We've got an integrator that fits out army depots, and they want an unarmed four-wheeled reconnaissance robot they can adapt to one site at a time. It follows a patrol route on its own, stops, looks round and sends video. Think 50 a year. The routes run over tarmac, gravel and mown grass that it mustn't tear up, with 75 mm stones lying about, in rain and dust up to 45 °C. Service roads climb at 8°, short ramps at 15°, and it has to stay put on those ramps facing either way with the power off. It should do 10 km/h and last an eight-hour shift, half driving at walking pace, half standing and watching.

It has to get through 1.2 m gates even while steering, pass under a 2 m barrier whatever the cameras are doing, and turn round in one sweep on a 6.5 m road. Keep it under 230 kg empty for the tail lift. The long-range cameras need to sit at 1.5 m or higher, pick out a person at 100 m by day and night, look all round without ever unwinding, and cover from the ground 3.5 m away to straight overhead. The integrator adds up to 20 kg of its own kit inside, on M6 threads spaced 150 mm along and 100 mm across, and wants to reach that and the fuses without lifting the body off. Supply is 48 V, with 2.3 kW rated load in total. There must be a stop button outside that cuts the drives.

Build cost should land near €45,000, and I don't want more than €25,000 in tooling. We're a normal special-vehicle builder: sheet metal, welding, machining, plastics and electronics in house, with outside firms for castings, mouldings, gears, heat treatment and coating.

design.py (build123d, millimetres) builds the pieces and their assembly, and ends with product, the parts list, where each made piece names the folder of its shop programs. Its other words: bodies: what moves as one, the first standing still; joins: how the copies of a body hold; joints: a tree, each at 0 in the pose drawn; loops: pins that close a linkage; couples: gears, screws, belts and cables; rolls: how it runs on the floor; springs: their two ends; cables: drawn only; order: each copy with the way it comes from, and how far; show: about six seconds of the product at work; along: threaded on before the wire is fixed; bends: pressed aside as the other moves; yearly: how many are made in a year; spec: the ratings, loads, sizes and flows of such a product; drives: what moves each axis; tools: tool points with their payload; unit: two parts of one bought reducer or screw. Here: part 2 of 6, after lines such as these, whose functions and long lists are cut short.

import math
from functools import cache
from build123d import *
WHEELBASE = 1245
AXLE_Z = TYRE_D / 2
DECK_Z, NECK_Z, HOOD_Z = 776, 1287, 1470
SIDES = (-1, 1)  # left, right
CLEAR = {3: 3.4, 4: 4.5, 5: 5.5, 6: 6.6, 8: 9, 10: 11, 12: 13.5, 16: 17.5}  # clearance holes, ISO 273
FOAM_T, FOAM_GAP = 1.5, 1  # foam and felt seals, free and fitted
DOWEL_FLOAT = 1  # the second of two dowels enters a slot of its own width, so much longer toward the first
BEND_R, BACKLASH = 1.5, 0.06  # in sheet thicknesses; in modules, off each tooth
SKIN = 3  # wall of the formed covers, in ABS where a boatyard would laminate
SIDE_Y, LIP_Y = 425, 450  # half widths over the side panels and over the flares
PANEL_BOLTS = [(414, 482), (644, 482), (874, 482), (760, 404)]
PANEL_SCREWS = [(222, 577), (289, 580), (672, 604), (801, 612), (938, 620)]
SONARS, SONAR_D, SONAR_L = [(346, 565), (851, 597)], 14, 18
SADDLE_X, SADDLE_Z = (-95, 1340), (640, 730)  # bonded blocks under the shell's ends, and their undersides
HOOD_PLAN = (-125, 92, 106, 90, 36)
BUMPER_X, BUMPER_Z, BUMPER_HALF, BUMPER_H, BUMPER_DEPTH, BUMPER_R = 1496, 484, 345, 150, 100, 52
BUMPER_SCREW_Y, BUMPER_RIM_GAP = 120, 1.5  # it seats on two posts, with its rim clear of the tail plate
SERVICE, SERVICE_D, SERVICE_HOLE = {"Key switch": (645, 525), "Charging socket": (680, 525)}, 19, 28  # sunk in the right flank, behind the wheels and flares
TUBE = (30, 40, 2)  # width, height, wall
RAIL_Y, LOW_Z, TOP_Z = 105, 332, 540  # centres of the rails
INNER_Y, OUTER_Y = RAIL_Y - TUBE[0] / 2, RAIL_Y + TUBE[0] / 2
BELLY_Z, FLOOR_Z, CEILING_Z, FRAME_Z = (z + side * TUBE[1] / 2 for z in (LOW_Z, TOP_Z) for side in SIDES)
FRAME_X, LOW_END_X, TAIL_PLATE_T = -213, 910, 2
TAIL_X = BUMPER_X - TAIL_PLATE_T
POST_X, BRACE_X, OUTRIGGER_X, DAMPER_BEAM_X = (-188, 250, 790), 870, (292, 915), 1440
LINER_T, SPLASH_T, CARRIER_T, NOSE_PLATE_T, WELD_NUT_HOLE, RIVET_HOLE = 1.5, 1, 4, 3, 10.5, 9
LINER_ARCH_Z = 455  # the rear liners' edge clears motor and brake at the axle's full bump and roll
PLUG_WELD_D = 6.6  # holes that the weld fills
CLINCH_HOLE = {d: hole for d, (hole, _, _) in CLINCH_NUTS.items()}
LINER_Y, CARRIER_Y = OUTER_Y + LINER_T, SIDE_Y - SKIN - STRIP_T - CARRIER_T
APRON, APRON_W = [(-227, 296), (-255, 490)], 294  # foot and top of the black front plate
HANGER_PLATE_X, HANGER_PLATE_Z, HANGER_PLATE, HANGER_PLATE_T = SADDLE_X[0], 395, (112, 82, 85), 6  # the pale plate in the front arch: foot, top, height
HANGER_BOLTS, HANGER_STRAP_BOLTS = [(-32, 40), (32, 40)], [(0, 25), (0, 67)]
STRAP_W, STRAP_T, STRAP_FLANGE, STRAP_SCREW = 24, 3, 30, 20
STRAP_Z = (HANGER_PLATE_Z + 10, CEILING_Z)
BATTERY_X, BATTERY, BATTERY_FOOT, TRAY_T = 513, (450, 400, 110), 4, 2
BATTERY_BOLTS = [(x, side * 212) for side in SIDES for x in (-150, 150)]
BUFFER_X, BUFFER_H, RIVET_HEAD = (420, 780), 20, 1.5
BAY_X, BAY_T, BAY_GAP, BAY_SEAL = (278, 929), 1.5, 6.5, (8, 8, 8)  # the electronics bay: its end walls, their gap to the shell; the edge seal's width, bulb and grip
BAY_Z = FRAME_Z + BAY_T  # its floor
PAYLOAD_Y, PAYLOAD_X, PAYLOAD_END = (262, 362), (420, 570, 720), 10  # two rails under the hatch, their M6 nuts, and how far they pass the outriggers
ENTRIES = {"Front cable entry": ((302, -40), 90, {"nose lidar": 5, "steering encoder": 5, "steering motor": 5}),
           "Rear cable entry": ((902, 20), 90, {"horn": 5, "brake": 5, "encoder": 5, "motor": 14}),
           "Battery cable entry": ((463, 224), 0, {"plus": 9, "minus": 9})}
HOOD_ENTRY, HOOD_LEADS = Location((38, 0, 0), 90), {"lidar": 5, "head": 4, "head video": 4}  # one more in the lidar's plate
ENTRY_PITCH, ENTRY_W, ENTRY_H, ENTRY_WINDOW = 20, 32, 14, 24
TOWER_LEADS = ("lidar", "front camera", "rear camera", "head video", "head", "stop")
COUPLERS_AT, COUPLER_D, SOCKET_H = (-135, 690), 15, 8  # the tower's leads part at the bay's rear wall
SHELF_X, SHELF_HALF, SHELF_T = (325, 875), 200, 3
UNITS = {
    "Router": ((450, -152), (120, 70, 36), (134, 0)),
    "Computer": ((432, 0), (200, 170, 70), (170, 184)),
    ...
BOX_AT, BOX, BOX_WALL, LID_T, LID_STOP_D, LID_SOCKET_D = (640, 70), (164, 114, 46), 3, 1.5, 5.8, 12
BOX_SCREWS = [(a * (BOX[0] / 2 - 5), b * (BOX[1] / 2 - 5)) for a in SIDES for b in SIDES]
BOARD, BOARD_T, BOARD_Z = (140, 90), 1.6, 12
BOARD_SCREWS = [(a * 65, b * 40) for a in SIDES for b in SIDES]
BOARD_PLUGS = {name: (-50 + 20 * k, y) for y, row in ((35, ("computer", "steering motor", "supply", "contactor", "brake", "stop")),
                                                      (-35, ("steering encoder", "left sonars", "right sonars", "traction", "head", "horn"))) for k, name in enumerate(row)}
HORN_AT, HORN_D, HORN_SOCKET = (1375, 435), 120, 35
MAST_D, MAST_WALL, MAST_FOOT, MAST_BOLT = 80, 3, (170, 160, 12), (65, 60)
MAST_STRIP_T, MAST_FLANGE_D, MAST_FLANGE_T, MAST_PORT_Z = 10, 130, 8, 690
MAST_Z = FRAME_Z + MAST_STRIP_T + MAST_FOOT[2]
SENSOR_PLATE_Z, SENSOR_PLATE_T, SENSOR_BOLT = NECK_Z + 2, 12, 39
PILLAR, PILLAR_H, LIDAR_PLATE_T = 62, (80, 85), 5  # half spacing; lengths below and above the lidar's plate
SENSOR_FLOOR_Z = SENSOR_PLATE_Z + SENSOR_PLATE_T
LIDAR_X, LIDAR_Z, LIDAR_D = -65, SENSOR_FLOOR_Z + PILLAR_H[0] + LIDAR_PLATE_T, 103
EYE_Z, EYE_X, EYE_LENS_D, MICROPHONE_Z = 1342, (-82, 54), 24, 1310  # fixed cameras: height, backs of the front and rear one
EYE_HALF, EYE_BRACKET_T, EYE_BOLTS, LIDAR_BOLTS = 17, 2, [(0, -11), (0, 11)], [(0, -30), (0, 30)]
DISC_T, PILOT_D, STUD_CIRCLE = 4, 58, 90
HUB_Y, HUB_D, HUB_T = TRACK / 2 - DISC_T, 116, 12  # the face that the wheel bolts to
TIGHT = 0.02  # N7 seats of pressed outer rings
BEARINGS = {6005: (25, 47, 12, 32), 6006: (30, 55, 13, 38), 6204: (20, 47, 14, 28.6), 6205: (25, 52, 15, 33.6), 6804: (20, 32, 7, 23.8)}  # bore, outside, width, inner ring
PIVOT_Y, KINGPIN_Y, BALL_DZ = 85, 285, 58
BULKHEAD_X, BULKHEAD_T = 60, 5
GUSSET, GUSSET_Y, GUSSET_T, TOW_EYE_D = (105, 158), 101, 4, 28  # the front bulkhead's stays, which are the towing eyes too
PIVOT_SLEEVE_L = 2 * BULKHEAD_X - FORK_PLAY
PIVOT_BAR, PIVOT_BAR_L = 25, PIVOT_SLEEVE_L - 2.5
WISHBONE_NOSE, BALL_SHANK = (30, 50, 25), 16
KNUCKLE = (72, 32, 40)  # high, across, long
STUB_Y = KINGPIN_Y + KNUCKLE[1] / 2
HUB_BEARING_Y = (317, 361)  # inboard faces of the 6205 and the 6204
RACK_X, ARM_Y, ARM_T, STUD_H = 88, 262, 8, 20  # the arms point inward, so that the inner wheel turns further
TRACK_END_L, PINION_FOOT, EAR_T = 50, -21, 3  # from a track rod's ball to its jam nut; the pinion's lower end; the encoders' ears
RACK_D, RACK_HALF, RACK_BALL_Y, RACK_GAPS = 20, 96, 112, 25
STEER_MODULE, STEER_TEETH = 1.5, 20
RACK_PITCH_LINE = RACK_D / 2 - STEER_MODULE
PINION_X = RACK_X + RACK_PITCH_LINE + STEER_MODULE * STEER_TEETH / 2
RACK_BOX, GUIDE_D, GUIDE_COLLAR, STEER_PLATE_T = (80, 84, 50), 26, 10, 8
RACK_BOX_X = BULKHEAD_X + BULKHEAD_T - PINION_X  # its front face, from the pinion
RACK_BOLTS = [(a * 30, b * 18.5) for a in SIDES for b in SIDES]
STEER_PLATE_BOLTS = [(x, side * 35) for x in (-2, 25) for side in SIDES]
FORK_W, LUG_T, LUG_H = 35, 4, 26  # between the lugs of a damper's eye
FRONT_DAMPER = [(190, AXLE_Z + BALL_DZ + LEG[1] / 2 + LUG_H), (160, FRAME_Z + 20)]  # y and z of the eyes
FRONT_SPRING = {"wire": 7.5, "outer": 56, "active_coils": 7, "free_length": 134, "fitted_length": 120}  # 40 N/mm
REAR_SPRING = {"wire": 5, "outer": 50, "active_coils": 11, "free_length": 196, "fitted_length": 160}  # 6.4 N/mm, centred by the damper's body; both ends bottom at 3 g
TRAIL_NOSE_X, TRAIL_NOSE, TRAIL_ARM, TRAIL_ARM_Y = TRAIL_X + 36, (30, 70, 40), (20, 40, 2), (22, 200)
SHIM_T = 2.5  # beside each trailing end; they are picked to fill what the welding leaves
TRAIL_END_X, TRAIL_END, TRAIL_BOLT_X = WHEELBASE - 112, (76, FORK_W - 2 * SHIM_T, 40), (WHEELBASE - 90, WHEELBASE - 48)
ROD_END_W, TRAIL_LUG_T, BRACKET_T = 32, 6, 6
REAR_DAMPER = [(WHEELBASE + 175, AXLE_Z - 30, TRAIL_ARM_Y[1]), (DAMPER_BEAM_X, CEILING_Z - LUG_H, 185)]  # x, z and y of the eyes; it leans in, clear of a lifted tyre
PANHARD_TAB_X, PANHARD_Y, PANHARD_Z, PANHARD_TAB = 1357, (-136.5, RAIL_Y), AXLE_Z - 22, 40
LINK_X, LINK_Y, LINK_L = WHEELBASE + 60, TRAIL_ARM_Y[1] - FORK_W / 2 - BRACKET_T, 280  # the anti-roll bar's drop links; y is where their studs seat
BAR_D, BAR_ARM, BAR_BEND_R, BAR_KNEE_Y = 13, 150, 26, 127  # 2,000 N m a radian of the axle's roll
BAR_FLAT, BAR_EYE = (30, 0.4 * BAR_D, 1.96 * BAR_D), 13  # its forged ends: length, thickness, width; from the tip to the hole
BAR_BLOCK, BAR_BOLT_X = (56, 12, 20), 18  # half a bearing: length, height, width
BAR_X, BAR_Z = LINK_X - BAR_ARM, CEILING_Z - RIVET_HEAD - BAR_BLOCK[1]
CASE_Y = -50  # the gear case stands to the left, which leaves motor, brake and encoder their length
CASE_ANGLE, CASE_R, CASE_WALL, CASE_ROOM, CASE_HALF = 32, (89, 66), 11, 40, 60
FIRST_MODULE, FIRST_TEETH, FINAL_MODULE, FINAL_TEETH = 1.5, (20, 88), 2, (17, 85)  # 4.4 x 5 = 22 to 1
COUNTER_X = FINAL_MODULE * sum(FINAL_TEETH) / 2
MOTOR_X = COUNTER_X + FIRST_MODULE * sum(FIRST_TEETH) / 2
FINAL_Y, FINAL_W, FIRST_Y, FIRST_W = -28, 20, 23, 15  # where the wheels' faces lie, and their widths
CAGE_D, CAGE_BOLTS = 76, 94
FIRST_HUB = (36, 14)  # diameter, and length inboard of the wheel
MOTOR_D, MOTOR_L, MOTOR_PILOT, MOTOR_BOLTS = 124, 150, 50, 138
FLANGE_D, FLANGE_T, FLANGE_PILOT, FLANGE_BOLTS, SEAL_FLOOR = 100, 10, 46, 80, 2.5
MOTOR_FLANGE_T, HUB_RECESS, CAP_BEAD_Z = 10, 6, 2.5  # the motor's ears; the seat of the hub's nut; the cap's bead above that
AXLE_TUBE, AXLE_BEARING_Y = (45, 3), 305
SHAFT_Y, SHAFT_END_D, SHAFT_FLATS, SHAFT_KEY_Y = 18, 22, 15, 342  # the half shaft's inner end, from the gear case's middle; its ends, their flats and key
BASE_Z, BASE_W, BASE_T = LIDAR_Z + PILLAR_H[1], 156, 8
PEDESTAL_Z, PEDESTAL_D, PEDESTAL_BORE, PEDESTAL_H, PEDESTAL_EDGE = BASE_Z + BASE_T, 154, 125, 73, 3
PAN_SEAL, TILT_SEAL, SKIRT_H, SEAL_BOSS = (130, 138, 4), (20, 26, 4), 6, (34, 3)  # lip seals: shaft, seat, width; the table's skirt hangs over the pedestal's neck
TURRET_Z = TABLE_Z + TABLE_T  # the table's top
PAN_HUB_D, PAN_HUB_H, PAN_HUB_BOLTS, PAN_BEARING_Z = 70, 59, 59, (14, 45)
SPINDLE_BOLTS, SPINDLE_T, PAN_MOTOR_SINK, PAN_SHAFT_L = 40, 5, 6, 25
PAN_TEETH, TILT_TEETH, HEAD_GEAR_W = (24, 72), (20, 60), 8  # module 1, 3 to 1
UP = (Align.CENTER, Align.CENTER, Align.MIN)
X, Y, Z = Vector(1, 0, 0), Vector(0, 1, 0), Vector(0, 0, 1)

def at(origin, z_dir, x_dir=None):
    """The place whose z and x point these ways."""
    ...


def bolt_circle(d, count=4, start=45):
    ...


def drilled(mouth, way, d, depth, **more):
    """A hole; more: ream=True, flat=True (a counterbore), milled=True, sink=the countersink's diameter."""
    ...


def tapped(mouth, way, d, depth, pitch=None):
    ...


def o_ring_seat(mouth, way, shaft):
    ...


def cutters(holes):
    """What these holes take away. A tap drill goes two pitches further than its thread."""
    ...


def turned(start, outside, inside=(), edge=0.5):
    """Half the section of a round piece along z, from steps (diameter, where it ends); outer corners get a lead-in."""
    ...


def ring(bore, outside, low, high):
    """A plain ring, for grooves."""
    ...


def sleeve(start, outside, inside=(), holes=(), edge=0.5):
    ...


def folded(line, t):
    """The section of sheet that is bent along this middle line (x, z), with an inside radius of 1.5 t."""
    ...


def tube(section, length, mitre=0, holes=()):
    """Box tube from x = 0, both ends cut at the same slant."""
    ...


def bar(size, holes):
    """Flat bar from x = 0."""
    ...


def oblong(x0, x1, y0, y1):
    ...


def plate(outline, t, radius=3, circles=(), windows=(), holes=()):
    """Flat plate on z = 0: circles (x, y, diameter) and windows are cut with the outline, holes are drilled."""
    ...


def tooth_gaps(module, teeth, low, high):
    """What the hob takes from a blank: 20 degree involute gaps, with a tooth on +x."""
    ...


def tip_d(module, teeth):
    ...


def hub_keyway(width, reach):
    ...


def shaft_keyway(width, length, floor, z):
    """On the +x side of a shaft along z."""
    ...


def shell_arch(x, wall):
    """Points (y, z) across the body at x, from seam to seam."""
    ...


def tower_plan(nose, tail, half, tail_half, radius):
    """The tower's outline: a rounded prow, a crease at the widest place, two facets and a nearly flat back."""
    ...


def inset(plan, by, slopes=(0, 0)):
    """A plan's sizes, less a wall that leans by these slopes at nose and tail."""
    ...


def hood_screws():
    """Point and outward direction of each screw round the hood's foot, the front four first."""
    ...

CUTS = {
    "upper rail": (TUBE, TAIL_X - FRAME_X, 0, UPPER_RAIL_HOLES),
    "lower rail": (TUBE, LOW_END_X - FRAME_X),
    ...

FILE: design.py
def make_bulkhead():
    """Carries the wishbones' pivots and the rack; drawn about the axle's height."""
    half = [(PIVOT_Y + 22, -BALL_DZ - 22), (PIVOT_Y + 22, BELLY_Z - AXLE_Z), (INNER_Y, BELLY_Z - AXLE_Z), (INNER_Y, FLOOR_Z - AXLE_Z - 5)]
    circles = [*((a * PIVOT_Y, b * BALL_DZ, 10.5) for a in SIDES for b in SIDES), *((y, z, CLEAR[6]) for y, z in RACK_BOLTS)]
    return plate([*half, *((-y, z) for y, z in half[::-1])], BULKHEAD_T, 2.5, circles, [oblong(-55, 55, 42, 98), oblong(-55, 55, -62, -40)])


def make_gusset():
    """About the corner between lower rail and bulkhead."""
    length, height = GUSSET
    return plate([(0, 0), (-length, 0), (-length, -10), (-10, -height), (0, -height)], GUSSET_T, 2.5, [(-50, -36, TOW_EYE_D)])


def make_damper_bridge():
    y, z = FRONT_DAMPER[1]
    return plate(oblong(-y - 18, y + 18, 0, 40), LUG_T, 14, [(side * y, z - FRAME_Z, 10.5) for side in SIDES])


def make_damper_lug():
    with BuildPart() as lug:
        with BuildSketch():
            Circle(14)
            Polygon((-17, -LUG_H), (17, -LUG_H), (14, 0), (-14, 0), align=None)
            Circle(10.5 / 2, mode=Mode.SUBTRACT)
        extrude(amount=LUG_T)
    return lug.part


def make_trailing_lug():
    drop, edge = BELLY_Z - AXLE_Z, TUBE[0] / 2 + 0.1
    half = [(20, -20), (32, drop), (32, drop + 30), (edge, drop + 30), (edge, drop)]
    return plate([*half, *((-x, z) for x, z in half[::-1])], TRAIL_LUG_T, 2.5, [(0, 0, 12.5)])


def make_panhard_tab():
    return plate(oblong(-PANHARD_TAB, 15, -14, 14), ARM_T, 3, [(0, 0, 10.5)])


FRONT_LINER_HOLES = [(HANGER_PLATE_X + x, HANGER_PLATE_Z + z, CLINCH_HOLE[6]) for x, z in HANGER_BOLTS + HANGER_STRAP_BOLTS]


def make_front_liner():
    tail, top, notch = OUTRIGGER_X[0] - TUBE[0] / 2, FRAME_Z - 5, BULKHEAD_X + 12
    foot = APRON[0][1]
    outline = [APRON[0], (-notch, foot), (-notch, BELLY_Z + 5), (notch, BELLY_Z + 5), (notch, foot), (tail, foot), (tail, top), (FRAME_X, top), APRON[1]]
    return plate(outline, LINER_T, 2, FRONT_LINER_HOLES)


REAR_LINER_HOLES = [(OUTRIGGER_X[1] + 45, TOP_Z, PLUG_WELD_D), (*HORN_AT, CLEAR[8])]  # a plug weld to the upper rail, and the horn's stud


def make_rear_liner():
    nose, top, gap = OUTRIGGER_X[1] + TUBE[0] / 2, FRAME_Z + 15, TUBE[0] / 2 + 5
    notch = [(DAMPER_BEAM_X + gap, top), (DAMPER_BEAM_X + gap, CEILING_Z - 5), (DAMPER_BEAM_X - gap, CEILING_Z - 5), (DAMPER_BEAM_X - gap, top)]
    slot = [(BAR_X - 12, LINER_ARCH_Z), (BAR_X - 12, CEILING_Z), (BAR_X + 12, CEILING_Z), (BAR_X + 12, LINER_ARCH_Z)]  # for the anti-roll bar
    outline = [(nose, FLOOR_Z), (960, FLOOR_Z), (1040, LINER_ARCH_Z), *slot, (1200, LINER_ARCH_Z), (1270, 365), (TAIL_X, 365), (TAIL_X, top), *notch, (nose, top)]
    return plate(outline, LINER_T, 3, [*REAR_LINER_HOLES, (SADDLE_X[1], TOP_Z, 15), (HORN_AT[0] - HORN_SOCKET, HORN_AT[1], 16)])


SPLASH_W = CARRIER_Y - LINER_Y
SPLASH_WALL_HOLES = [(SPLASH_W / 2 + side * 100, TOP_Z - FLOOR_Z, PLUG_WELD_D) for side in SIDES]  # plug welds to the outrigger


def make_splash_wall():
    return plate(oblong(0, SPLASH_W, 0, FRAME_Z - 5 - FLOOR_Z), SPLASH_T, circles=SPLASH_WALL_HOLES)


def make_apron():
    return plate(oblong(0, math.dist(*APRON), -APRON_W / 2, APRON_W / 2), 2, 15)


CARRIER_HOLES = [tapped((x, z, CARRIER_T), -Z, 4, CARRIER_T + 3) for x, z in PANEL_SCREWS]


def make_panel_carrier():
    """Takes the side panel's screws; the battery slides in beneath it."""
    outline = [(210, 582), (210, 566), (268, 562), (268, 515), (400, 468), (745, 468), (745, 387), (805, 387), (805, 468), (938, 468), (950, 606), (950, 628)]
    windows = [[(375, 570), (375, 512), (440, 494), (625, 494), (625, 586)], [(700, 588), (700, 494), (850, 494), (885, 512), (885, 562), (812, 593)]]
    return plate(outline, CARRIER_T, 4, [(x, z, d) for places, d in ((SONARS, SONAR_D + 8), (PANEL_BOLTS, WELD_NUT_HOLE), (SERVICE.values(), SERVICE_D + 0.5)) for x, z in places], windows, CARRIER_HOLES)


NOSE_LIDAR_BOLTS = bolt_circle(44)


def make_nose_plate():
    return plate(oblong(-34, 34, -RAIL_Y - 8, RAIL_Y + 8), NOSE_PLATE_T, 5, [*((x, y, CLEAR[4]) for x, y in NOSE_LIDAR_BOLTS), (0, 0, 16)])


MAST_STRIP_HOLES = [tapped((0, side * MAST_BOLT[1], MAST_STRIP_T), -Z, 10, MAST_STRIP_T + 3) for side in SIDES]


def make_mast_strip():
    return plate(oblong(-18, 18, -RAIL_Y - 8, RAIL_Y + 8), MAST_STRIP_T, 5, holes=MAST_STRIP_HOLES)


TAIL_PLATE_HOLES = [(side * BUMPER_SCREW_Y, 0, PLUG_WELD_D) for side in SIDES]  # the bumper's posts are plug-welded through them


def make_tail_plate():
    return plate(oblong(-BUMPER_HALF, BUMPER_HALF, -BUMPER_H / 2, FRAME_Z + 4 - BUMPER_Z), TAIL_PLATE_T, 14, TAIL_PLATE_HOLES, [oblong(-85, 85, -25, 25)])


BUMPER_POST_D, BUMPER_POST_L = 16, BUMPER_DEPTH - SKIN
BUMPER_POST_HOLES = [tapped((0, 0, BUMPER_POST_L), -Z, 8, 16)]


def make_bumper_post():
    return sleeve(0, [(BUMPER_POST_D, BUMPER_POST_L)], holes=BUMPER_POST_HOLES, edge=0)


def channel(half, height, t):
    """The middle line of a tray with both edges turned up."""
    return [(-half, height), (-half, t / 2), (half, t / 2), (half, height)]


TRAY_LINE = channel(BATTERY[0] / 2 + 5, 22, TRAY_T)


def make_battery_tray():
    with BuildPart() as tray:
        extrude(folded(TRAY_LINE, TRAY_T), amount=BATTERY[1] / 2 + 28, both=True)
        with BuildSketch():
            with GridLocations(210, 0, 2, 1):
                RectangleRounded(180, 150, 15)
            with GridLocations(210, 320, 2, 2):
                RectangleRounded(180, 50, 15)
            with Locations(*BATTERY_BOLTS):
                Circle(CLINCH_HOLE[6] / 2)
        extrude(amount=TRAY_T, mode=Mode.SUBTRACT)
    return tray.part


# ================================================================ what is bolted to the frame
HANGER_PLATE_HOLES = [tapped((x, z, HANGER_PLATE_T), -Z, 6, HANGER_PLATE_T + 2) for x, z in HANGER_STRAP_BOLTS]


def make_hanger_plate():
    foot, top, height = HANGER_PLATE
    return plate([(-foot / 2, 0), (foot / 2, 0), (top / 2, height), (-top / 2, height)], HANGER_PLATE_T, 8, [(x, z, CLEAR[6]) for x, z in HANGER_BOLTS], holes=HANGER_PLATE_HOLES)


def angle_line(length, flange, t):
    """The middle line of an angle, by its outside sizes."""
    return [(0, t / 2), (length - t / 2, t / 2), (length - t / 2, flange)]


STRAP_LINES = [angle_line(top - BUFFER_H - foot, STRAP_FLANGE, STRAP_T) for top, foot in zip(SADDLE_Z, STRAP_Z)]


def strap(k, slots):
    with BuildPart() as piece:
        extrude(folded(STRAP_LINES[k], STRAP_T), amount=STRAP_W / 2, both=True)
        with BuildSketch():
            for z, length in slots:
                with Locations((z - STRAP_Z[k], 0)):
                    SlotOverall(length, CLEAR[6])
        extrude(amount=STRAP_T, mode=Mode.SUBTRACT)
        add(cutters([drilled((SADDLE_Z[k] - BUFFER_H - STRAP_Z[k], 0, STRAP_SCREW), -X, CLEAR[6], STRAP_T)]), mode=Mode.SUBTRACT)
    return piece.part


def make_front_strap():
    return strap(0, [*((HANGER_PLATE_Z + z, 12) for _, z in HANGER_STRAP_BOLTS), (512, 40)])


def make_shell_strap():
    return strap(1, [(TOP_Z, 16)])


def entry_row(leads):
    """Along a cable entry: where its leads pass, and its two screws."""
    row = [(ENTRY_PITCH * (k - (len(leads) + 1) / 2), 0) for k in range(len(leads) + 2)]
    return dict(zip(leads, row[1:])), [row[0], row[-1]]


def entry_window(leads, screw_d):
    with BuildSketch() as window:
        RectangleRounded(ENTRY_PITCH * len(leads), ENTRY_WINDOW, 4)
        with Locations(*entry_row(leads)[1]):
            Circle(screw_d / 2)
    return window.sketch


ENTRY_PLACES = {name: Location((*place, BAY_Z), angle) for name, (place, angle, _) in ENTRIES.items()}
COUPLERS = at((BAY_X[1] - BAY_T / 2, *COUPLERS_AT), -X, Y)
BAY_PORTS = {**{name: (ENTRY_PLACES[name], leads) for name, (_, _, leads) in ENTRIES.items()}, "Tower connector": (COUPLERS, TOWER_LEADS)}
BAY_LINE = [(BAY_X[0], DECK_Z), *((x, FRAME_Z + BAY_T / 2) for x in BAY_X), (BAY_X[1], DECK_Z)]
BAY_KNEE_Z = BAY_Z + 5  # above their bends the walls step in, for the seals
BAY_RIVETS = [(x, side * y) for side in SIDES for x in OUTRIGGER_X for y in PAYLOAD_Y]


def bay_section(x, gap):
    """The room between carriers and shell at x, less a gap all round."""
    with BuildSketch() as room:
        Polygon((SIDE_Y, 0), *shell_arch(x, SKIN + gap)[::-1], (-SIDE_Y, 0), align=None)
        with Locations((0, BAY_KNEE_Z)):
            Rectangle(2 * (CARRIER_Y - gap), DECK_Z, align=UP[1:], mode=Mode.INTERSECT)
    return room.sketch


def make_bay_tray():
    """Floor and end walls of the electronics bay; they shut it off from the wheel wells and the ground."""
    walls = [bay_section(x, BAY_GAP) for x in BAY_X]
    ports = [place * entry_window(leads, CLINCH_HOLE[4]) for place, leads in BAY_PORTS.values()]
    with BuildPart() as tray:
        extrude(folded(BAY_LINE, BAY_T), amount=CARRIER_Y - 1, both=True)
        for x, wall in zip(BAY_X, walls):
            with BuildSketch(Plane.YZ.offset(x)):
                with Locations((0, BAY_KNEE_Z)):
                    Rectangle(2 * SIDE_Y, DECK_Z, align=UP[1:])
                add(wall, mode=Mode.SUBTRACT)
            extrude(amount=BAY_T, both=True, mode=Mode.SUBTRACT)
        with BuildSketch(Plane.XY.offset(FRAME_Z)):
            with Locations(*BUFFERS, *BAY_RIVETS):
                Circle(RIVET_HOLE / 2 + 0.5)
            with Locations(*((SONARS[0][0], side * CARRIER_Y) for side in SIDES)):
                RectangleRounded(SONAR_D + 10, 30, 4)
        extrude(amount=BAY_T, mode=Mode.SUBTRACT)
        for port in ports:
            extrude(port, amount=BAY_T, both=True, mode=Mode.SUBTRACT)
    return tray.part


def bay_seal(x):  # a hollow bulb on a channel that grips the wall's edge
    width, bulb, grip = BAY_SEAL
    outer, edge, inner = (bay_section(x, BAY_GAP + more) for more in (-bulb, 0, grip))
    with BuildPart() as seal:
        with BuildSketch(Plane.YZ.offset(x)):
            add(outer)
            add(inner, mode=Mode.SUBTRACT)
        extrude(amount=width / 2, both=True)
        extrude(Plane.YZ.offset(x) * edge, amount=BAY_T / 2, both=True, mode=Mode.SUBTRACT)
    return seal.part


def make_payload_rail():
    return tube(*CUTS["payload rail"])


UNIT_SCREWS = {name: sorted({(a * dx / 2, b * dy / 2) for a in SIDES for b in SIDES}) for name, (_, _, (dx, dy)) in UNITS.items()}
SHELF_SCREWS = [(UNITS[name][0][0] + x, UNITS[name][0][1] + y) for name, screws in UNIT_SCREWS.items() for x, y in screws]
BUFFERS = [(x, side * RAIL_Y) for side in SIDES for x in BUFFER_X]
SHELF_LINE = channel(SHELF_HALF, 22, SHELF_T)


def make_equipment_shelf():
    """Its own x runs across the robot to the right, its y forward."""
    with BuildPart() as shelf:
        extrude(Pos(0, -SHELF_X[0], 0) * folded(SHELF_LINE, SHELF_T), amount=SHELF_X[1] - SHELF_X[0], dir=-Y)
        with BuildSketch(Plane((0, 0, 0), x_dir=-Y, z_dir=Z)):
            with Locations(*SHELF_SCREWS):
                Circle(CLINCH_HOLE[4] / 2)
            with Locations(BOX_AT), Locations(*BOX_SCREWS):
                Circle(CLEAR[4] / 2)
            with Locations(*BUFFERS):
                Circle(CLEAR[6] / 2)
        extrude(amount=SHELF_T, mode=Mode.SUBTRACT)
    return shelf.part


def box_wall():
    with BuildSketch() as room:
        Rectangle(BOX[0] - 2 * BOX_WALL, BOX[1] - 2 * BOX_WALL)
        with Locations(*BOX_SCREWS):
            RectangleRounded(12, 12, 4, mode=Mode.SUBTRACT)
    with BuildSketch() as wall:
        RectangleRounded(BOX[0], BOX[1], 5)
        add(room.sketch, mode=Mode.SUBTRACT)
    return wall.sketch


def make_lid_gasket():
    wall = box_wall()
    with BuildPart() as gasket:
        extrude(wall, amount=FOAM_T, dir=Z)
        with Locations(*BOX_SCREWS):
            Hole(LID_STOP_D / 2 + 0.2)
    return gasket.part


def make_board_box():
    (length, width, height), wall = BOX, box_wall()
    with BuildPart() as box:
        with BuildSketch():
            RectangleRounded(length, width, 5)
        extrude(amount=BOX_WALL)
        extrude(wall, amount=height - FOAM_GAP, dir=Z)
        with Locations(*BOX_SCREWS):
            Cylinder(LID_STOP_D / 2, height, align=UP)
        with Locations(*BOARD_SCREWS):
            Cylinder(3.75, BOARD_Z, align=UP)
        pilots = [*(drilled((x, y, BOARD_Z), -Z, 2.3, 9.5) for x, y in BOARD_SCREWS), *(drilled((x, y, height), -Z, 2.3, 10) for x, y in BOX_SCREWS),
                  *(drilled((x, y, 0), Z, 3.3, 12) for x, y in BOX_SCREWS)]
        add(cutters(pilots), mode=Mode.SUBTRACT)
    return box.part


def make_box_lid():
    return plate(oblong(-BOX[0] / 2, BOX[0] / 2, -BOX[1] / 2, BOX[1] / 2), LID_T, 5, [*((x, y, CLEAR[3]) for x, y in BOX_SCREWS), *((x, y, LID_SOCKET_D + 0.3) for x, y in BOARD_PLUGS.values())])


def circuit_board(size, screws):
    return plate(oblong(-size[0] / 2, size[0] / 2, -size[1] / 2, size[1] / 2), BOARD_T, 2, [(x, y, 3.2) for x, y in screws])


def make_vehicle_board():
    return circuit_board(BOARD, BOARD_SCREWS)


MAST_BOLTS = [(a * MAST_BOLT[0], b * MAST_BOLT[1]) for a in SIDES for b in SIDES]
MAST_FOOT_HOLES = [drilled((x, y, MAST_FOOT[2]), -Z, CLEAR[10], MAST_FOOT[2] + 3) for x, y in MAST_BOLTS]
MAST_L = SENSOR_PLATE_Z - MAST_FLANGE_T - MAST_Z
MAST_HOLES = [drilled((-MAST_D / 2, 0, MAST_PORT_Z - MAST_Z), X, 25, 20)]
SENSOR_BOLTS = [(a * SENSOR_BOLT, b * SENSOR_BOLT) for a in SIDES for b in SIDES]
MAST_FLANGE_HOLES = [tapped((x, y, MAST_FLANGE_T), -Z, 6, MAST_FLANGE_T + 2) for x, y in SENSOR_BOLTS]
PILLARS = [(a * PILLAR, b * PILLAR) for a in SIDES for b in SIDES]
EYE_SCREWS = [(x - math.copysign(16, x), side * 10) for x in EYE_X for side in SIDES]


def make_mast_foot():
    length, width, t = MAST_FOOT
    return plate(oblong(-length / 2, length / 2, -width / 2, width / 2), t, 18, [(0, 0, 60)], holes=MAST_FOOT_HOLES)


def make_mast():
    return sleeve(0, [(MAST_D, MAST_L)], [(MAST_D - 2 * MAST_WALL, MAST_L)], MAST_HOLES, edge=0)


def make_mast_flange():
    return sleeve(0, [(MAST_FLANGE_D, MAST_FLANGE_T)], [(60, MAST_FLANGE_T)], MAST_FLANGE_HOLES, edge=0)


def sensor_plate_holes():
    return [*(tapped((x, y, SENSOR_PLATE_T), -Z, d, SENSOR_PLATE_T + 3) for places, d in ((PILLARS, 8), (EYE_SCREWS, 4)) for x, y in places),
            *(drilled((x, y, SENSOR_PLATE_T), -Z, CLEAR[6], SENSOR_PLATE_T + 3) for x, y in SENSOR_BOLTS),
            *(tapped(point - out * (SKIN - 0.2), -out, 3, 9) for point, out in hood_screws())]


def make_sensor_plate():
    outline, holes = tower_plan(*inset(HOOD_PLAN, SKIN + 0.05)), sensor_plate_holes()
    with BuildPart() as piece:
        with BuildSketch():
            add(outline)
            Circle(24, mode=Mode.SUBTRACT)
        extrude(amount=SENSOR_PLATE_T, dir=Z)
        add(cutters(holes), mode=Mode.SUBTRACT)
    return piece.part


LIDAR_PLATE_HOLES = [tapped((HOOD_ENTRY * Pos(x, y, LIDAR_PLATE_T)).position, -Z, 4, LIDAR_PLATE_T + 2) for x, y in entry_row(HOOD_LEADS)[1]]


def make_lidar_plate():
    """A sealed deck over the cameras: what gets in round the lidar runs out over the window's sill."""
    outline = tower_plan(*inset(HOOD_PLAN, SKIN + FOAM_GAP))
    with BuildPart() as piece:
        with BuildSketch():
            add(outline)
            with Locations(HOOD_ENTRY):
                RectangleRounded(ENTRY_PITCH * len(HOOD_LEADS), ENTRY_WINDOW, 4, mode=Mode.SUBTRACT)
            with Locations(*PILLARS):
                Circle(CLEAR[8] / 2, mode=Mode.SUBTRACT)
            with Locations((LIDAR_X, 0)), Locations(*LIDAR_BOLTS):
                Circle(CLEAR[4] / 2, mode=Mode.SUBTRACT)
        extrude(amount=LIDAR_PLATE_T, dir=Z)
        add(cutters(LIDAR_PLATE_HOLES), mode=Mode.SUBTRACT)
    return piece.part


def make_deck_tape():
    outer, inner = (tower_plan(*inset(HOOD_PLAN, SKIN + FOAM_GAP - t)) for t in (FOAM_T, 0))
    with BuildPart() as tape:
        extrude(outer, amount=LIDAR_PLATE_T, dir=Z)
        extrude(inner, amount=LIDAR_PLATE_T, dir=Z, mode=Mode.SUBTRACT)
    return tape.part


EYE_BRACKET_H = EYE_Z - SENSOR_FLOOR_Z + EYE_HALF
EYE_BRACKET_LINE = angle_line(EYE_BRACKET_H, 24, EYE_BRACKET_T)

def make_camera_bracket():
    holes = [drilled((EYE_HALF, 0, 0), Z, 10, EYE_BRACKET_T), *(drilled((EYE_HALF, y, 0), Z, CLEAR[3], EYE_BRACKET_T) for _, y in EYE_BOLTS),
             *(drilled((EYE_BRACKET_H, y, x - EYE_X[0]), -X, CLEAR[4], EYE_BRACKET_T) for x, y in EYE_SCREWS[:2])]
    with BuildPart() as bracket:
        extrude(folded(EYE_BRACKET_LINE, EYE_BRACKET_T), amount=EYE_HALF, both=True)
        add(cutters(holes), mode=Mode.SUBTRACT)
    return bracket.part


# ================================================================ front suspension and steering
PIVOT_BAR_SIZE = (PIVOT_BAR_L, PIVOT_BAR, PIVOT_BAR)
PIVOT_BAR_HOLES = [drilled((0, 0, 0), X, 17, PIVOT_BAR_L + 3, ream=True)]
WISHBONE_NOSE_HOLES = [tapped((WISHBONE_NOSE[0], 0, 0), -X, BALL_SHANK, WISHBONE_NOSE[0] + 4)]
KNUCKLE_HOLES = [drilled((KNUCKLE[0] / 2, KNUCKLE[1] / 2, 0), -Y, 22, KNUCKLE[1] + 3, ream=True), tapped((0, 0, 0), X, 12, 15), tapped((KNUCKLE[0], 0, 0), -X, 12, 15)]
STUDS = bolt_circle(STUD_CIRCLE, 4, 0)
STUD_HOLES = [tapped((x, y, 0), -Z, 10, HUB_T + 3) for x, y in STUDS]
PIVOT_SLEEVE = (15, 2)


def make_pivot_bar():
    return bar(PIVOT_BAR_SIZE, PIVOT_BAR_HOLES)


def make_wishbone_leg():
    return tube(*CUTS["wishbone leg"])


def make_wishbone_nose():
    return bar(WISHBONE_NOSE, WISHBONE_NOSE_HOLES)


def make_pivot_sleeve():
    """Ground tube, clamped between the bulkheads; the bushes turn on it."""
    d, wall = PIVOT_SLEEVE
    return sleeve(-PIVOT_SLEEVE_L / 2, [(d, PIVOT_SLEEVE_L / 2)], [(d - 2 * wall, PIVOT_SLEEVE_L / 2)], edge=0)


def make_knuckle():
    return bar(KNUCKLE, KNUCKLE_HOLES)


def make_steering_arm():
    root, y = KNUCKLE[2] / 2, ARM_Y - KINGPIN_Y
    with BuildPart() as arm:
        with BuildSketch() as blank:
            Polygon((root, -13), (RACK_X + 13, y - 15), (RACK_X + 15, y + 12), (root, 13), align=None)
            fillet(blank.vertices().sort_by(Axis.X)[2:], 10)
            with Locations((RACK_X, y)):
                Circle(10.5 / 2, mode=Mode.SUBTRACT)
        extrude(amount=ARM_T)
    return arm.part


STUB_SEATS = [y - STUB_Y for y in HUB_BEARING_Y]
STUB_THREAD = (STUB_SEATS[1] + 13.5, STUB_SEATS[1] + 39)  # M16, from the shoulder to the end
HUB_WASHER = (17, 28, 2.5)  # ISO 7092; it bears on the whole face of the 6204's inner ring


def make_stub_axle():
    """z = 0 is the knuckle's outer face."""
    steps = [(22.04, 0), (32, STUB_SEATS[0]), (25, STUB_SEATS[0] + 14.5), (20, STUB_THREAD[0]), (16, STUB_THREAD[1])]
    with BuildPart() as stub:
        revolve(turned(-KNUCKLE[1] - 4, steps), Axis.Z)
        add(ring(13, 17, STUB_THREAD[0], STUB_THREAD[0] + 4.15), mode=Mode.SUBTRACT)
    return stub.part


FRONT_HUB_SEATS = [y - HUB_Y for y in HUB_BEARING_Y]


def make_front_hub():
    """z = 0 is the wheel's face. Both bearings go in from inboard; the larger one, between a shoulder and a circlip, locates the hub."""
    inner, outer = FRONT_HUB_SEATS
    with BuildPart() as hub:
        revolve(turned(inner - 7, [(66, -HUB_T), (HUB_D, 0), (PILOT_D - 0.2, outer + 18)], [(52 - TIGHT, inner + 15), (47 - TIGHT, outer + 14.3), (40, outer + 18)]), Axis.Z)
        add(ring(50, 55, inner - 2.15, inner), mode=Mode.SUBTRACT)  # DIN 472
        add(cutters(STUD_HOLES), mode=Mode.SUBTRACT)
    return hub.part


HUB_SPACER_COLLAR = (32, 6)  # diameter, length


def make_hub_spacer():
    """Its collar is the abutment of the 6205's inner ring (DIN 5418); the plain end bears on the 6204's."""
    length = HUB_BEARING_Y[1] - HUB_BEARING_Y[0] - BEARINGS[6205][2]
    return sleeve(0, [HUB_SPACER_COLLAR, (28.5, length)], [(20.2, length)], edge=0.3)


def make_rack():
    """Along y, with its teeth toward +x."""
    pitch, slant = math.pi * STEER_MODULE, math.tan(math.radians(20))
    half = [(RACK_PITCH_LINE + depth * STEER_MODULE, pitch / 4 + STEER_MODULE * (BACKLASH / 2 + depth * slant)) for depth in (-1.25, 1.2)]
    with BuildPart() as rack:
        Cylinder(RACK_D / 2, 2 * RACK_HALF, rotation=(90, 0, 180))
        with BuildSketch():
            with GridLocations(0, pitch, 1, RACK_GAPS):
                Polygon(*((x, -y) for x, y in half), *half[::-1], align=None)
        extrude(amount=RACK_D, both=True, mode=Mode.SUBTRACT)
        add(cutters(RACK_HOLES), mode=Mode.SUBTRACT)
    return rack.part


RACK_HOLES = [tapped((0, side * RACK_HALF, 0), Y * -side, 10, 15) for side in SIDES]
PINION_POCKET = (36, -11)  # diameter, floor
STEER_ENCODER_BOLTS = [(0, side * 24) for side in SIDES]
GUIDE_GROOVE_D, GUIDE_GROOVE_Z = 24, -10  # a set screw in this groove keeps each guide in
GUIDE_SCREWS = [(RACK_X - PINION_X, side * (RACK_BOX[1] / 2 + GUIDE_GROOVE_Z)) for side in SIDES]
RACK_BOX_HOLES = [*(tapped((RACK_BOX_X, y, z), X, 6, 11) for y, z in RACK_BOLTS),
                  *(tapped((x, y, -RACK_BOX[2] / 2), Z, 4, depth) for places, depth in ((STEER_ENCODER_BOLTS, 9), (GUIDE_SCREWS, 15)) for x, y in places)]
RACK_BOX_TOP_HOLES = [drilled((0, 0, PINION_POCKET[1]), -Z, 12, 15, ream=True), *(tapped((x, y, RACK_BOX[2] / 2), -Z, 6, 14) for x, y in STEER_PLATE_BOLTS)]


def make_rack_housing():
    """About the pinion's axis, at the rack's height."""
    with BuildPart() as housing:
        with Locations((RACK_BOX_X + RACK_BOX[0] / 2, 0, 0)):
            Box(*RACK_BOX)
        with Locations((0, 0, PINION_POCKET[1])):
            Cylinder(PINION_POCKET[0] / 2, RACK_BOX[2], align=UP, mode=Mode.SUBTRACT)
        with Locations((RACK_X - PINION_X, 0, 0)):
            Cylinder(GUIDE_D / 2, RACK_BOX[1], rotation=(90, 0, 0), mode=Mode.SUBTRACT)
        add(cutters(RACK_BOX_HOLES + RACK_BOX_TOP_HOLES), mode=Mode.SUBTRACT)
    return housing.part


def make_rack_guide():
    with BuildPart() as guide:
        revolve(turned(-20, [(GUIDE_D + 0.05, 0), (32, GUIDE_COLLAR)], [(RACK_D + 0.2, GUIDE_COLLAR)]), Axis.Z)
        add(ring(GUIDE_GROOVE_D, GUIDE_D + 1, GUIDE_GROOVE_Z - 2, GUIDE_GROOVE_Z + 2.15), mode=Mode.SUBTRACT)
    return guide.part


PINION_HALF, PINION_BORE = 8, drilled((0, 0, 24), -Z, 12, 25)
STEER_KEY, STEER_KEY_Z = (4, 16, 3.5), 16  # DIN 6885: width, length, floor; its place in the hub
PINION_KEYWAY = (7.8, 17)  # how far the cutter's centre goes from the axis, and its depth
STEER_PINION_HOLES = [tapped((0, 13, STEER_KEY_Z), -Y, 5, 9)]


def make_steering_pinion():
    with BuildPart() as pinion:
        revolve(turned(PINION_FOOT, [(9.96, -10), (17, -PINION_HALF), (tip_d(STEER_MODULE, STEER_TEETH), PINION_HALF), (26, 24)]), Axis.Z)
        add(tooth_gaps(STEER_MODULE, STEER_TEETH, -PINION_HALF, PINION_HALF), mode=Mode.SUBTRACT)
        add(cutters([PINION_BORE, *STEER_PINION_HOLES]), mode=Mode.SUBTRACT)
        with BuildSketch(Plane(PINION_BORE["at"])):
            SlotCenterPoint((PINION_KEYWAY[0] / 2, 0), (PINION_KEYWAY[0], 0), STEER_KEY[0])
        extrude(amount=-PINION_KEYWAY[1], mode=Mode.SUBTRACT)
    return pinion.part


STEER_MOTOR_BOLTS = bolt_circle(44)
STEER_PLATE_HOLES = [drilled((0, 0, STEER_PLATE_T), -Z, 32, 4.2, flat=True), *(drilled((x, y, 0), Z, CLEAR[5], STEER_PLATE_T + 2, sink=11.6) for x, y in STEER_MOTOR_BOLTS)]


def make_steering_motor_plate():
    outline = oblong(-32, RACK_BOX_X + RACK_BOX[0] + 2, -RACK_BOX[1] / 2 - 3, RACK_BOX[1] / 2 + 3)
    return plate(outline, STEER_PLATE_T, 6, [(0, 0, 16), *((x, y, CLEAR[6]) for x, y in STEER_PLATE_BOLTS)], holes=STEER_PLATE_HOLES)


def coil(wire, outer, fitted_length, **_):
    return sleeve(0, [(outer, fitted_length)], [(outer - 2 * wire, fitted_length)], edge=0)


def make_front_spring():
    return coil(**FRONT_SPRING)


def make_rear_spring():
    return coil(**REAR_SPRING)


# ================================================================ rear axle and its gearbox
TRAIL_NOSE_HOLES = [tapped((0, 0, 0), X, 16, TRAIL_NOSE[0] + 4)]
TRAIL_END_HOLES = [drilled((x - TRAIL_END_X, FORK_W / 2, 0), -Y, 10.5, FORK_W + 3) for x in TRAIL_BOLT_X]


def make_trailing_nose():
    return bar(TRAIL_NOSE, TRAIL_NOSE_HOLES)


def make_trailing_arm():
    return tube(*CUTS["trailing arm"])


def make_trailing_end():
    return bar(TRAIL_END, TRAIL_END_HOLES)


def make_fork_shim():
    """About the axle; it slides in between brake and axle tube, and both bolts pass its slots."""
    front, back = (x - WHEELBASE for x in TRAIL_BOLT_X)
    slots = [corner for x in (front, back) for corner in ((x - 5.5, -18), (x - 5.5, 6), (x + 5.5, 6), (x + 5.5, -18))]
    return plate([(front - 14, -18), *slots, (back + 12, -18), (back + 12, 20), (front + 8, 20), (front + 8, 40), (front - 14, 40)], SHIM_T, 2.5)


def make_axle_bracket():
    """A pair of these on each axle tube takes the trailing arm in front; drop link, lashing hook and damper behind."""
    x, z = REAR_DAMPER[0][0] - WHEELBASE, REAR_DAMPER[0][1] - AXLE_Z
    outline = [(-106, -18), (-20, -38), (x + 16, z - 16), (x + 16, z + 12), (x - 28, z + 12), (10, 40), (-106, 18)]
    bolts = [(x, z), (LINK_X - WHEELBASE, BAR_Z - LINK_L - AXLE_Z), *((bolt - WHEELBASE, 0) for bolt in TRAIL_BOLT_X)]
    return plate(outline, BRACKET_T, 10, [(0, 0, AXLE_TUBE[0] + 0.2), (88, -16, 24), *((*bolt, 10.5) for bolt in bolts)])


BAR_Y = LINK_Y + BAR_FLAT[1] / 2
BAR_HALF = [(0, BAR_KNEE_Y), (BAR_Y - BAR_KNEE_Y, BAR_Y), (BAR_ARM + BAR_EYE, BAR_Y)]  # its middle line: knee, elbow, tip
BAR_LINE = [*((x, -y) for x, y in BAR_HALF[::-1]), *BAR_HALF]


def make_anti_roll_bar():
    """It turns about y, with its arms toward +x; the knees keep it between its bearings."""
    length, t, width = BAR_FLAT
    flat_x = BAR_ARM + BAR_EYE - length
    round_x = flat_x - 1.2 * BAR_D
    with BuildPart() as rod:
        with BuildLine():
            FilletPolyline((round_x, -BAR_Y), *BAR_LINE[1:-1], (round_x, BAR_Y), radius=BAR_BEND_R)
        with BuildSketch(across(round_x, -BAR_Y)):
            Circle(BAR_D / 2)
        sweep()
        for side in SIDES:
            with BuildSketch(across(round_x, side * BAR_Y)):
                Circle(BAR_D / 2)
            with BuildSketch(across(flat_x, side * BAR_Y), across(flat_x + length, side * BAR_Y)):
                SlotOverall(width, t, rotation=90)
            loft(ruled=True)
        with Locations(at((BAR_ARM, 0, 0), Y)):
            Cylinder(10.5 / 2, 2 * BAR_Y + BAR_D, mode=Mode.SUBTRACT)
    return rod.part


BAR_BLOCK_HOLES = [drilled((side * BAR_BOLT_X, 0, BAR_BLOCK[2] / 2), Y, CLEAR[6], BAR_BLOCK[1] + 3) for side in SIDES]


def make_bar_block():
    length, height, width = BAR_BLOCK
    return plate(oblong(-length / 2, length / 2, 0, height), width, 2, [(0, 0, BAR_D + 0.5)], holes=BAR_BLOCK_HOLES)


PANHARD_D, PANHARD_L, PANHARD_THREAD = 14, PANHARD_Y[1] - PANHARD_Y[0] - 60, 34


def make_panhard_rod():
    return sleeve(0, [(10, PANHARD_THREAD), (PANHARD_D, PANHARD_L - PANHARD_THREAD), (10, PANHARD_L)])


def case_outline(extra):
    """Round the final wheel and the motor's pinion, so much outside the gears' room."""
    big, small = (r + extra for r in CASE_R)
    sine = (big - small) / MOTOR_X
    near, far = ((x + r * sine, r * math.sqrt(1 - sine ** 2)) for x, r in ((0, big), (MOTOR_X, small)))
    with BuildSketch() as outline:
        with BuildLine():
            ThreePointArc(near, (-big, 0), (near[0], -near[1]))
            Line((near[0], -near[1]), (far[0], -far[1]))
            ThreePointArc((far[0], -far[1]), (MOTOR_X + small, 0), far)
            Line(far, near)
        make_face()
    return outline.sketch


def on_case_wall(share, angle):
    """The wall's middle, seen from a point that share of the way from axle to far end."""
    r = CASE_R[0] + share * (CASE_R[1] - CASE_R[0]) + CASE_WALL / 2
    return share * MOTOR_X + r * math.cos(math.radians(angle)), r * math.sin(math.radians(angle))


FLANK = math.degrees(math.acos((CASE_R[0] - CASE_R[1]) / MOTOR_X))
CASE_SCREWS = [on_case_wall(share, side * angle) for share, angle in ((0, 152), (0, 95), (0.5, FLANK), (1, 45)) for side in SIDES]
CASE_DOWELS = [on_case_wall(0, 180), on_case_wall(1, 0)]
CASE_DOWEL_D, CASE_DOWEL_DEPTH = 5, 8
CASE_DOWEL_HOLES = [drilled((x, y, 0), Z, CASE_DOWEL_D, CASE_DOWEL_DEPTH, ream=True) for x, y in CASE_DOWELS]
OIL_PLUGS, BREATHER, CASE_RELIEF = [(55, 30), (-43, 69)], (160, -58), 38  # filler, which sets the level at the axle's height, and drain
CASE_HOLES = [CASE_DOWEL_HOLES[0], *(tapped((x, y, CASE_HALF), -Z, 8, 13) for x, y in bolt_circle(FLANGE_BOLTS, 6, 30))]
LEFT_CASE_HOLES = [*CASE_HOLES, *(drilled((x, y, CASE_HALF), -Z, CLEAR[5], CASE_HALF) for x, y in CASE_SCREWS),
                   *(tapped((x, y, CASE_HALF), -Z, 10, CASE_HALF - CASE_ROOM + 3, 1) for x, y in [*OIL_PLUGS, BREATHER])]
RIGHT_CASE_HOLES = [*CASE_HOLES, CASE_DOWEL_HOLES[1], *(tapped((x, y, 0), Z, 5, 12) for x, y in CASE_SCREWS),
                    *(tapped((MOTOR_X + x, y, CASE_HALF), -Z, 6, 12) for x, y in bolt_circle(MOTOR_BOLTS)), o_ring_seat((MOTOR_X, 0, CASE_HALF), -Z, MOTOR_PILOT)]
CASE_SEATS = [(0, 55 - TIGHT, 13), (0, FLANGE_PILOT, CASE_HALF - CASE_ROOM), (COUNTER_X, 47 - TIGHT, 14), (COUNTER_X, CASE_RELIEF, 15)]  # x, diameter, depth in the floor
LEFT_SEATS = [(x, d, depth + play) for (x, d, depth), play in zip(CASE_SEATS, (0.2, 0, 0.2, 0))]  # end float for both shafts
RIGHT_SEATS = [*CASE_SEATS, (MOTOR_X, MOTOR_PILOT, CASE_HALF - CASE_ROOM)]
CASE_POCKET, CASE_POCKET_R, CASE_RIB, PLUG_BOSS = 15, 7.5, 8, 22  # the back's pockets: depth, corner radius, the rib between them; round each plug


def case_pockets(side):
    """Between the rim and the bosses of the bearings, and of the plugs on the left or the motor on the right."""
    room = case_outline(0)
    with BuildSketch() as pockets:
        add(room)
        Circle(FLANGE_D / 2 + 2, mode=Mode.SUBTRACT)
        SlotCenterPoint((COUNTER_X / 2, 0), (COUNTER_X, 0), BEARINGS[6204][1] + 13, mode=Mode.SUBTRACT)
        Rectangle(4 * MOTOR_X, CASE_RIB, mode=Mode.SUBTRACT)
        if side < 0:
            with Locations(*OIL_PLUGS, BREATHER):
                Circle(PLUG_BOSS / 2, mode=Mode.SUBTRACT)
        else:
            split(bisect_by=Plane.YZ.offset(MOTOR_X - MOTOR_D / 2), keep=Keep.BOTTOM)
        offset(amount=-CASE_POCKET_R)
        offset(amount=CASE_POCKET_R)
    return pockets.sketch


def case_half(side, seats, holes):
    """The joint face is z = 0, the axle's axis z; the motor lies toward +x."""
    outside, room, pockets = case_outline(CASE_WALL), case_outline(0), case_pockets(side)
    with BuildPart() as half:
        extrude(outside, amount=CASE_HALF, dir=Z)
        extrude(room, amount=CASE_ROOM, dir=Z, mode=Mode.SUBTRACT)
        extrude(Pos(0, 0, CASE_HALF) * pockets, amount=CASE_POCKET, dir=-Z, mode=Mode.SUBTRACT)
        for x, d, depth in seats:
            with Locations((x, 0, CASE_ROOM)):
                Cylinder(d / 2, depth, align=UP, mode=Mode.SUBTRACT)
                Cone(d / 2 + 0.5, d / 2 - 0.5, 1, align=UP, mode=Mode.SUBTRACT)
        add(cutters(holes), mode=Mode.SUBTRACT)
        if side < 0:  # both dowels are pressed into the right half; this one takes them in a hole and a slot
            with BuildSketch():
                with Locations(CASE_DOWELS[1]):
                    SlotOverall(CASE_DOWEL_D + DOWEL_FLOAT, CASE_DOWEL_D)
            extrude(amount=CASE_DOWEL_DEPTH, mode=Mode.SUBTRACT)
    return half.part


def make_left_gear_case():
    return case_half(-1, LEFT_SEATS, LEFT_CASE_HOLES)


def make_right_gear_case():
    return case_half(1, RIGHT_SEATS, RIGHT_CASE_HOLES)


FINAL_WHEEL_HOLES = [drilled((x, y, 0), Z, d, FINAL_W + 3) for circle, d, start in ((CAGE_BOLTS, CLEAR[8], 0), (128, 20, 30)) for x, y in bolt_circle(circle, 6, start)]


def make_final_gear():
    with BuildPart() as wheel:
        revolve(turned(0, [(tip_d(FINAL_MODULE, FINAL_TEETH[1]), FINAL_W)], [(CAGE_D, FINAL_W)]), Axis.Z)
        add(tooth_gaps(FINAL_MODULE, FINAL_TEETH[1], 0, FINAL_W), mode=Mode.SUBTRACT)
        add(cutters(FINAL_WHEEL_HOLES), mode=Mode.SUBTRACT)
    return wheel.part


FINAL_PINION = (FINAL_Y - 2, FINAL_Y + FINAL_W + 2)
COUNTER_KEY = (6, 25, 6.5, FIRST_Y + (FIRST_W - FIRST_HUB[1]) / 2)  # DIN 6885: width, length, floor, place


def make_countershaft():
    steps = [(20, -CASE_ROOM), (27, FINAL_PINION[0]), (tip_d(FINAL_MODULE, FINAL_TEETH[0]), FINAL_PINION[1]), (27, FIRST_Y - FIRST_HUB[1]), (20, CASE_ROOM + 14)]
    with BuildPart() as shaft:
        revolve(turned(-CASE_ROOM - 14, steps), Axis.Z)
        add(tooth_gaps(FINAL_MODULE, FINAL_TEETH[0], *FINAL_PINION), mode=Mode.SUBTRACT)
        add(shaft_keyway(*COUNTER_KEY), mode=Mode.SUBTRACT)
    return shaft.part


KEYWAYS = {14: (5, 9.3), 20: (6, 12.8), 22: (6, 13.8)}  # DIN 6885, by bore: width, and reach from the axis
FIRST_WHEEL_HOLES = [drilled((x, y, FIRST_W), -Z, 25, FIRST_W + 3) for x, y in bolt_circle(82, 8, 0)]


def keyed_gear(teeth, width, bore, hub=None, holes=()):
    """hub: diameter, and length behind z = 0."""
    start, steps = (-hub[1], [(hub[0], 0)]) if hub else (0, [])
    with BuildPart() as gear:
        revolve(turned(start, [*steps, (tip_d(FIRST_MODULE, teeth), width)], [(bore, width)]), Axis.Z)
        add(tooth_gaps(FIRST_MODULE, teeth, 0, width), mode=Mode.SUBTRACT)
        add([hub_keyway(*KEYWAYS[bore]), *cutters(holes)], mode=Mode.SUBTRACT)
    return gear.part


def make_first_gear():
    return keyed_gear(FIRST_TEETH[1], FIRST_W, 20, FIRST_HUB, FIRST_WHEEL_HOLES)


def make_motor_pinion():
    return keyed_gear(FIRST_TEETH[0], FIRST_W + 2, 14)


FLANGE_HOLES = [drilled((x, y, 0), Z, CLEAR[8], FLANGE_T + 3) for x, y in bolt_circle(FLANGE_BOLTS, 6, 30)]
AXLE_TUBE_L = {side: AXLE_BEARING_Y - 5 - side * CASE_Y - CASE_HALF - FLANGE_T for side in SIDES}


def make_axle_flange():
    """z = 0 lies on the gear case; the pilot holds the oil seal."""
    return sleeve(-5, [(FLANGE_PILOT - 0.04, 0), (FLANGE_D, FLANGE_T), (54, 22)], [(35, SEAL_FLOOR), (30, FLANGE_T), (AXLE_TUBE[0] + 0.2, 22)], FLANGE_HOLES)


def axle_tube(side):
    d, wall = AXLE_TUBE
    return sleeve(0, [(d, AXLE_TUBE_L[side])], [(d - 2 * wall, AXLE_TUBE_L[side])], edge=0)


def make_axle_tube():
    return axle_tube(-1)


def make_long_axle_tube():
    return axle_tube(1)


HOUSING_MOUTH = 22


def bearing_housing(seat):
    """z = 0 is the shoulder of the 6205's seat, which is bored after welding, in line with the flange's pilot."""
    with BuildPart() as housing:
        revolve(turned(-25, [(54, -5), (64, HOUSING_MOUTH)], [(AXLE_TUBE[0] + 0.2, -5), (40, 0), (seat, HOUSING_MOUTH)]), Axis.Z)
        add(ring(50, 55, 15, 17.15), mode=Mode.SUBTRACT)  # DIN 472
    return housing.part


def make_bearing_housing():
    return bearing_housing(BEARINGS[6205][1])


REAR_HUB_FOOT = AXLE_BEARING_Y + BEARINGS[6205][2]
SHAFT_THREAD = (HUB_Y + 5, HUB_Y + 29)  # M16
SHAFT_KEY = (6, 32, 7.5, SHAFT_KEY_Y)
SHAFT_FLAT_L, SHAFT_COLLAR_Y = 20, CASE_HALF + 8


def half_shaft(side):
    """Measured from the robot's middle. Two flats drive it, a key drives the hub; the 6205 abuts on a collar of 32."""
    shift = side * CASE_Y
    steps = [(SHAFT_END_D, SHAFT_COLLAR_Y + shift), (25, AXLE_BEARING_Y - 10), (32, AXLE_BEARING_Y), (25, REAR_HUB_FOOT - 0.5), (SHAFT_END_D, SHAFT_THREAD[0]), (16, SHAFT_THREAD[1])]
    with BuildPart() as shaft:
        revolve(turned(SHAFT_Y + shift, steps), Axis.Z)
        add(ring(13, 17, SHAFT_THREAD[0], SHAFT_THREAD[0] + 4.15), mode=Mode.SUBTRACT)
        add(shaft_keyway(*SHAFT_KEY), mode=Mode.SUBTRACT)
        with Locations(*((0, flank * (SHAFT_FLATS / 2 + 5), SHAFT_Y + shift) for flank in SIDES)):
            Box(30, 10, SHAFT_FLAT_L, align=UP, mode=Mode.SUBTRACT)
    return shaft.part


def make_half_shaft():
    return half_shaft(-1)


def make_long_half_shaft():
    return half_shaft(1)


def make_rear_hub():
    foot = REAR_HUB_FOOT - HUB_Y
    with BuildPart() as hub:
        revolve(turned(foot, [(33.5, foot + 9), (50, -HUB_T), (HUB_D, 0), (PILOT_D - 0.2, 12)], [(SHAFT_END_D, HUB_RECESS), (40, 12)]), Axis.Z)
        add(ring(39, 41.2, HUB_RECESS + CAP_BEAD_Z - 1, HUB_RECESS + CAP_BEAD_Z + 1), mode=Mode.SUBTRACT)
        add(hub_keyway(*KEYWAYS[SHAFT_END_D]), mode=Mode.SUBTRACT)
        add(cutters(STUD_HOLES), mode=Mode.SUBTRACT)
    return hub.part


# ================================================================ pan-tilt head
PEDESTAL_BOLTS = bolt_circle((PEDESTAL_D + PEDESTAL_BORE) / 2)
SLIP_RING_BOLTS = bolt_circle(24, 2, 90)
PEDESTAL_HOLES = [tapped((x, y, 0), Z, 4, 10) for x, y in PEDESTAL_BOLTS]
PAN_HUB_HOLES = [tapped((x, y, z), way, 4, 10) for z, way in ((0, Z), (PAN_HUB_H, -Z)) for x, y in bolt_circle(PAN_HUB_BOLTS)]
PAN_GEAR_HOLES = [drilled((x, y, HEAD_GEAR_W), -Z, CLEAR[4], HEAD_GEAR_W + 2) for x, y in bolt_circle(PAN_HUB_BOLTS)]
SPINDLE_HOLES = [drilled((x, y, SPINDLE_T), -Z, CLEAR[4], SPINDLE_T + 2) for x, y in bolt_circle(SPINDLE_BOLTS)]


def make_head_base():
    circles = [(x, y, d) for places, d in ((PILLARS, CLEAR[8]), ([(0, 0)], 10)) for x, y in places]
    return plate(oblong(-BASE_W / 2, BASE_W / 2, -BASE_W / 2, BASE_W / 2), BASE_T, 12, circles, holes=HEAD_BASE_HOLES)


DRAIN = (0, PEDESTAL_BORE / 2 - 5)
HEAD_BASE_HOLES = [drilled((x, y, 0), Z, CLEAR[d], BASE_T + 2) for places, d in (([*PEDESTAL_BOLTS, *bolt_circle(PAN_HUB_BOLTS), DRAIN], 4), (SLIP_RING_BOLTS, 3)) for x, y in places]


def make_pedestal():
    top = PEDESTAL_H + SKIRT_H
    with BuildPart() as pedestal:
        revolve(turned(0, [(PEDESTAL_D, PEDESTAL_H), (PAN_SEAL[0], top)], [(PEDESTAL_BORE, top)], edge=0), Axis.Z)
        rims = pedestal.edges().filter_by(GeomType.CIRCLE).group_by(Axis.Z)
        chamfer(rims[1].sort_by(SortBy.RADIUS)[-1], PEDESTAL_EDGE)
        rims = pedestal.edges().filter_by(GeomType.CIRCLE).group_by(Axis.Z)
        chamfer(rims[0] + rims[-1], 0.5)
        add(cutters(PEDESTAL_HOLES), mode=Mode.SUBTRACT)
    return pedestal.part


def make_pan_hub():
    return sleeve(0, [(PAN_HUB_D, PAN_HUB_H)], [(40, PAN_BEARING_Z[0]), (47, PAN_HUB_H)], PAN_HUB_HOLES)


def make_pan_spacer():
    length = PAN_BEARING_Z[1] - PAN_BEARING_Z[0] - BEARINGS[6005][2]
    return sleeve(0, [(46.8, length)], [(40, length)])


def make_pan_gear():
    """Stands still on the hub; its spigot holds the bearings down."""
    with BuildPart() as gear:
        revolve(turned(-2, [(46.96, 0), (tip_d(1, PAN_TEETH[1]), HEAD_GEAR_W)], [(38, HEAD_GEAR_W)], 0.3), Axis.Z)
        add(tooth_gaps(1, PAN_TEETH[1], 0, HEAD_GEAR_W), mode=Mode.SUBTRACT)
        add(cutters(PAN_GEAR_HOLES), mode=Mode.SUBTRACT)
    return gear.part


SPINDLE_CLIP_Z = PEDESTAL_Z + PAN_BEARING_Z[0] - TURRET_Z


def make_pan_spindle():
    """z = 0 lies on the table."""
    shoulder = PEDESTAL_Z + PAN_BEARING_Z[1] + BEARINGS[6005][2] - TURRET_Z
    with BuildPart() as spindle:
        revolve(turned(SPINDLE_CLIP_Z - 5, [(25, shoulder), (29.97, 0), (50, SPINDLE_T)], [(16, SPINDLE_T)]), Axis.Z)
        add(ring(23.9, 26, SPINDLE_CLIP_Z - 1.3, SPINDLE_CLIP_Z), mode=Mode.SUBTRACT)  # DIN 471
        add(cutters(SPINDLE_HOLES), mode=Mode.SUBTRACT)
    return spindle.part


PAN_MOTOR_BOLTS = bolt_circle(28)
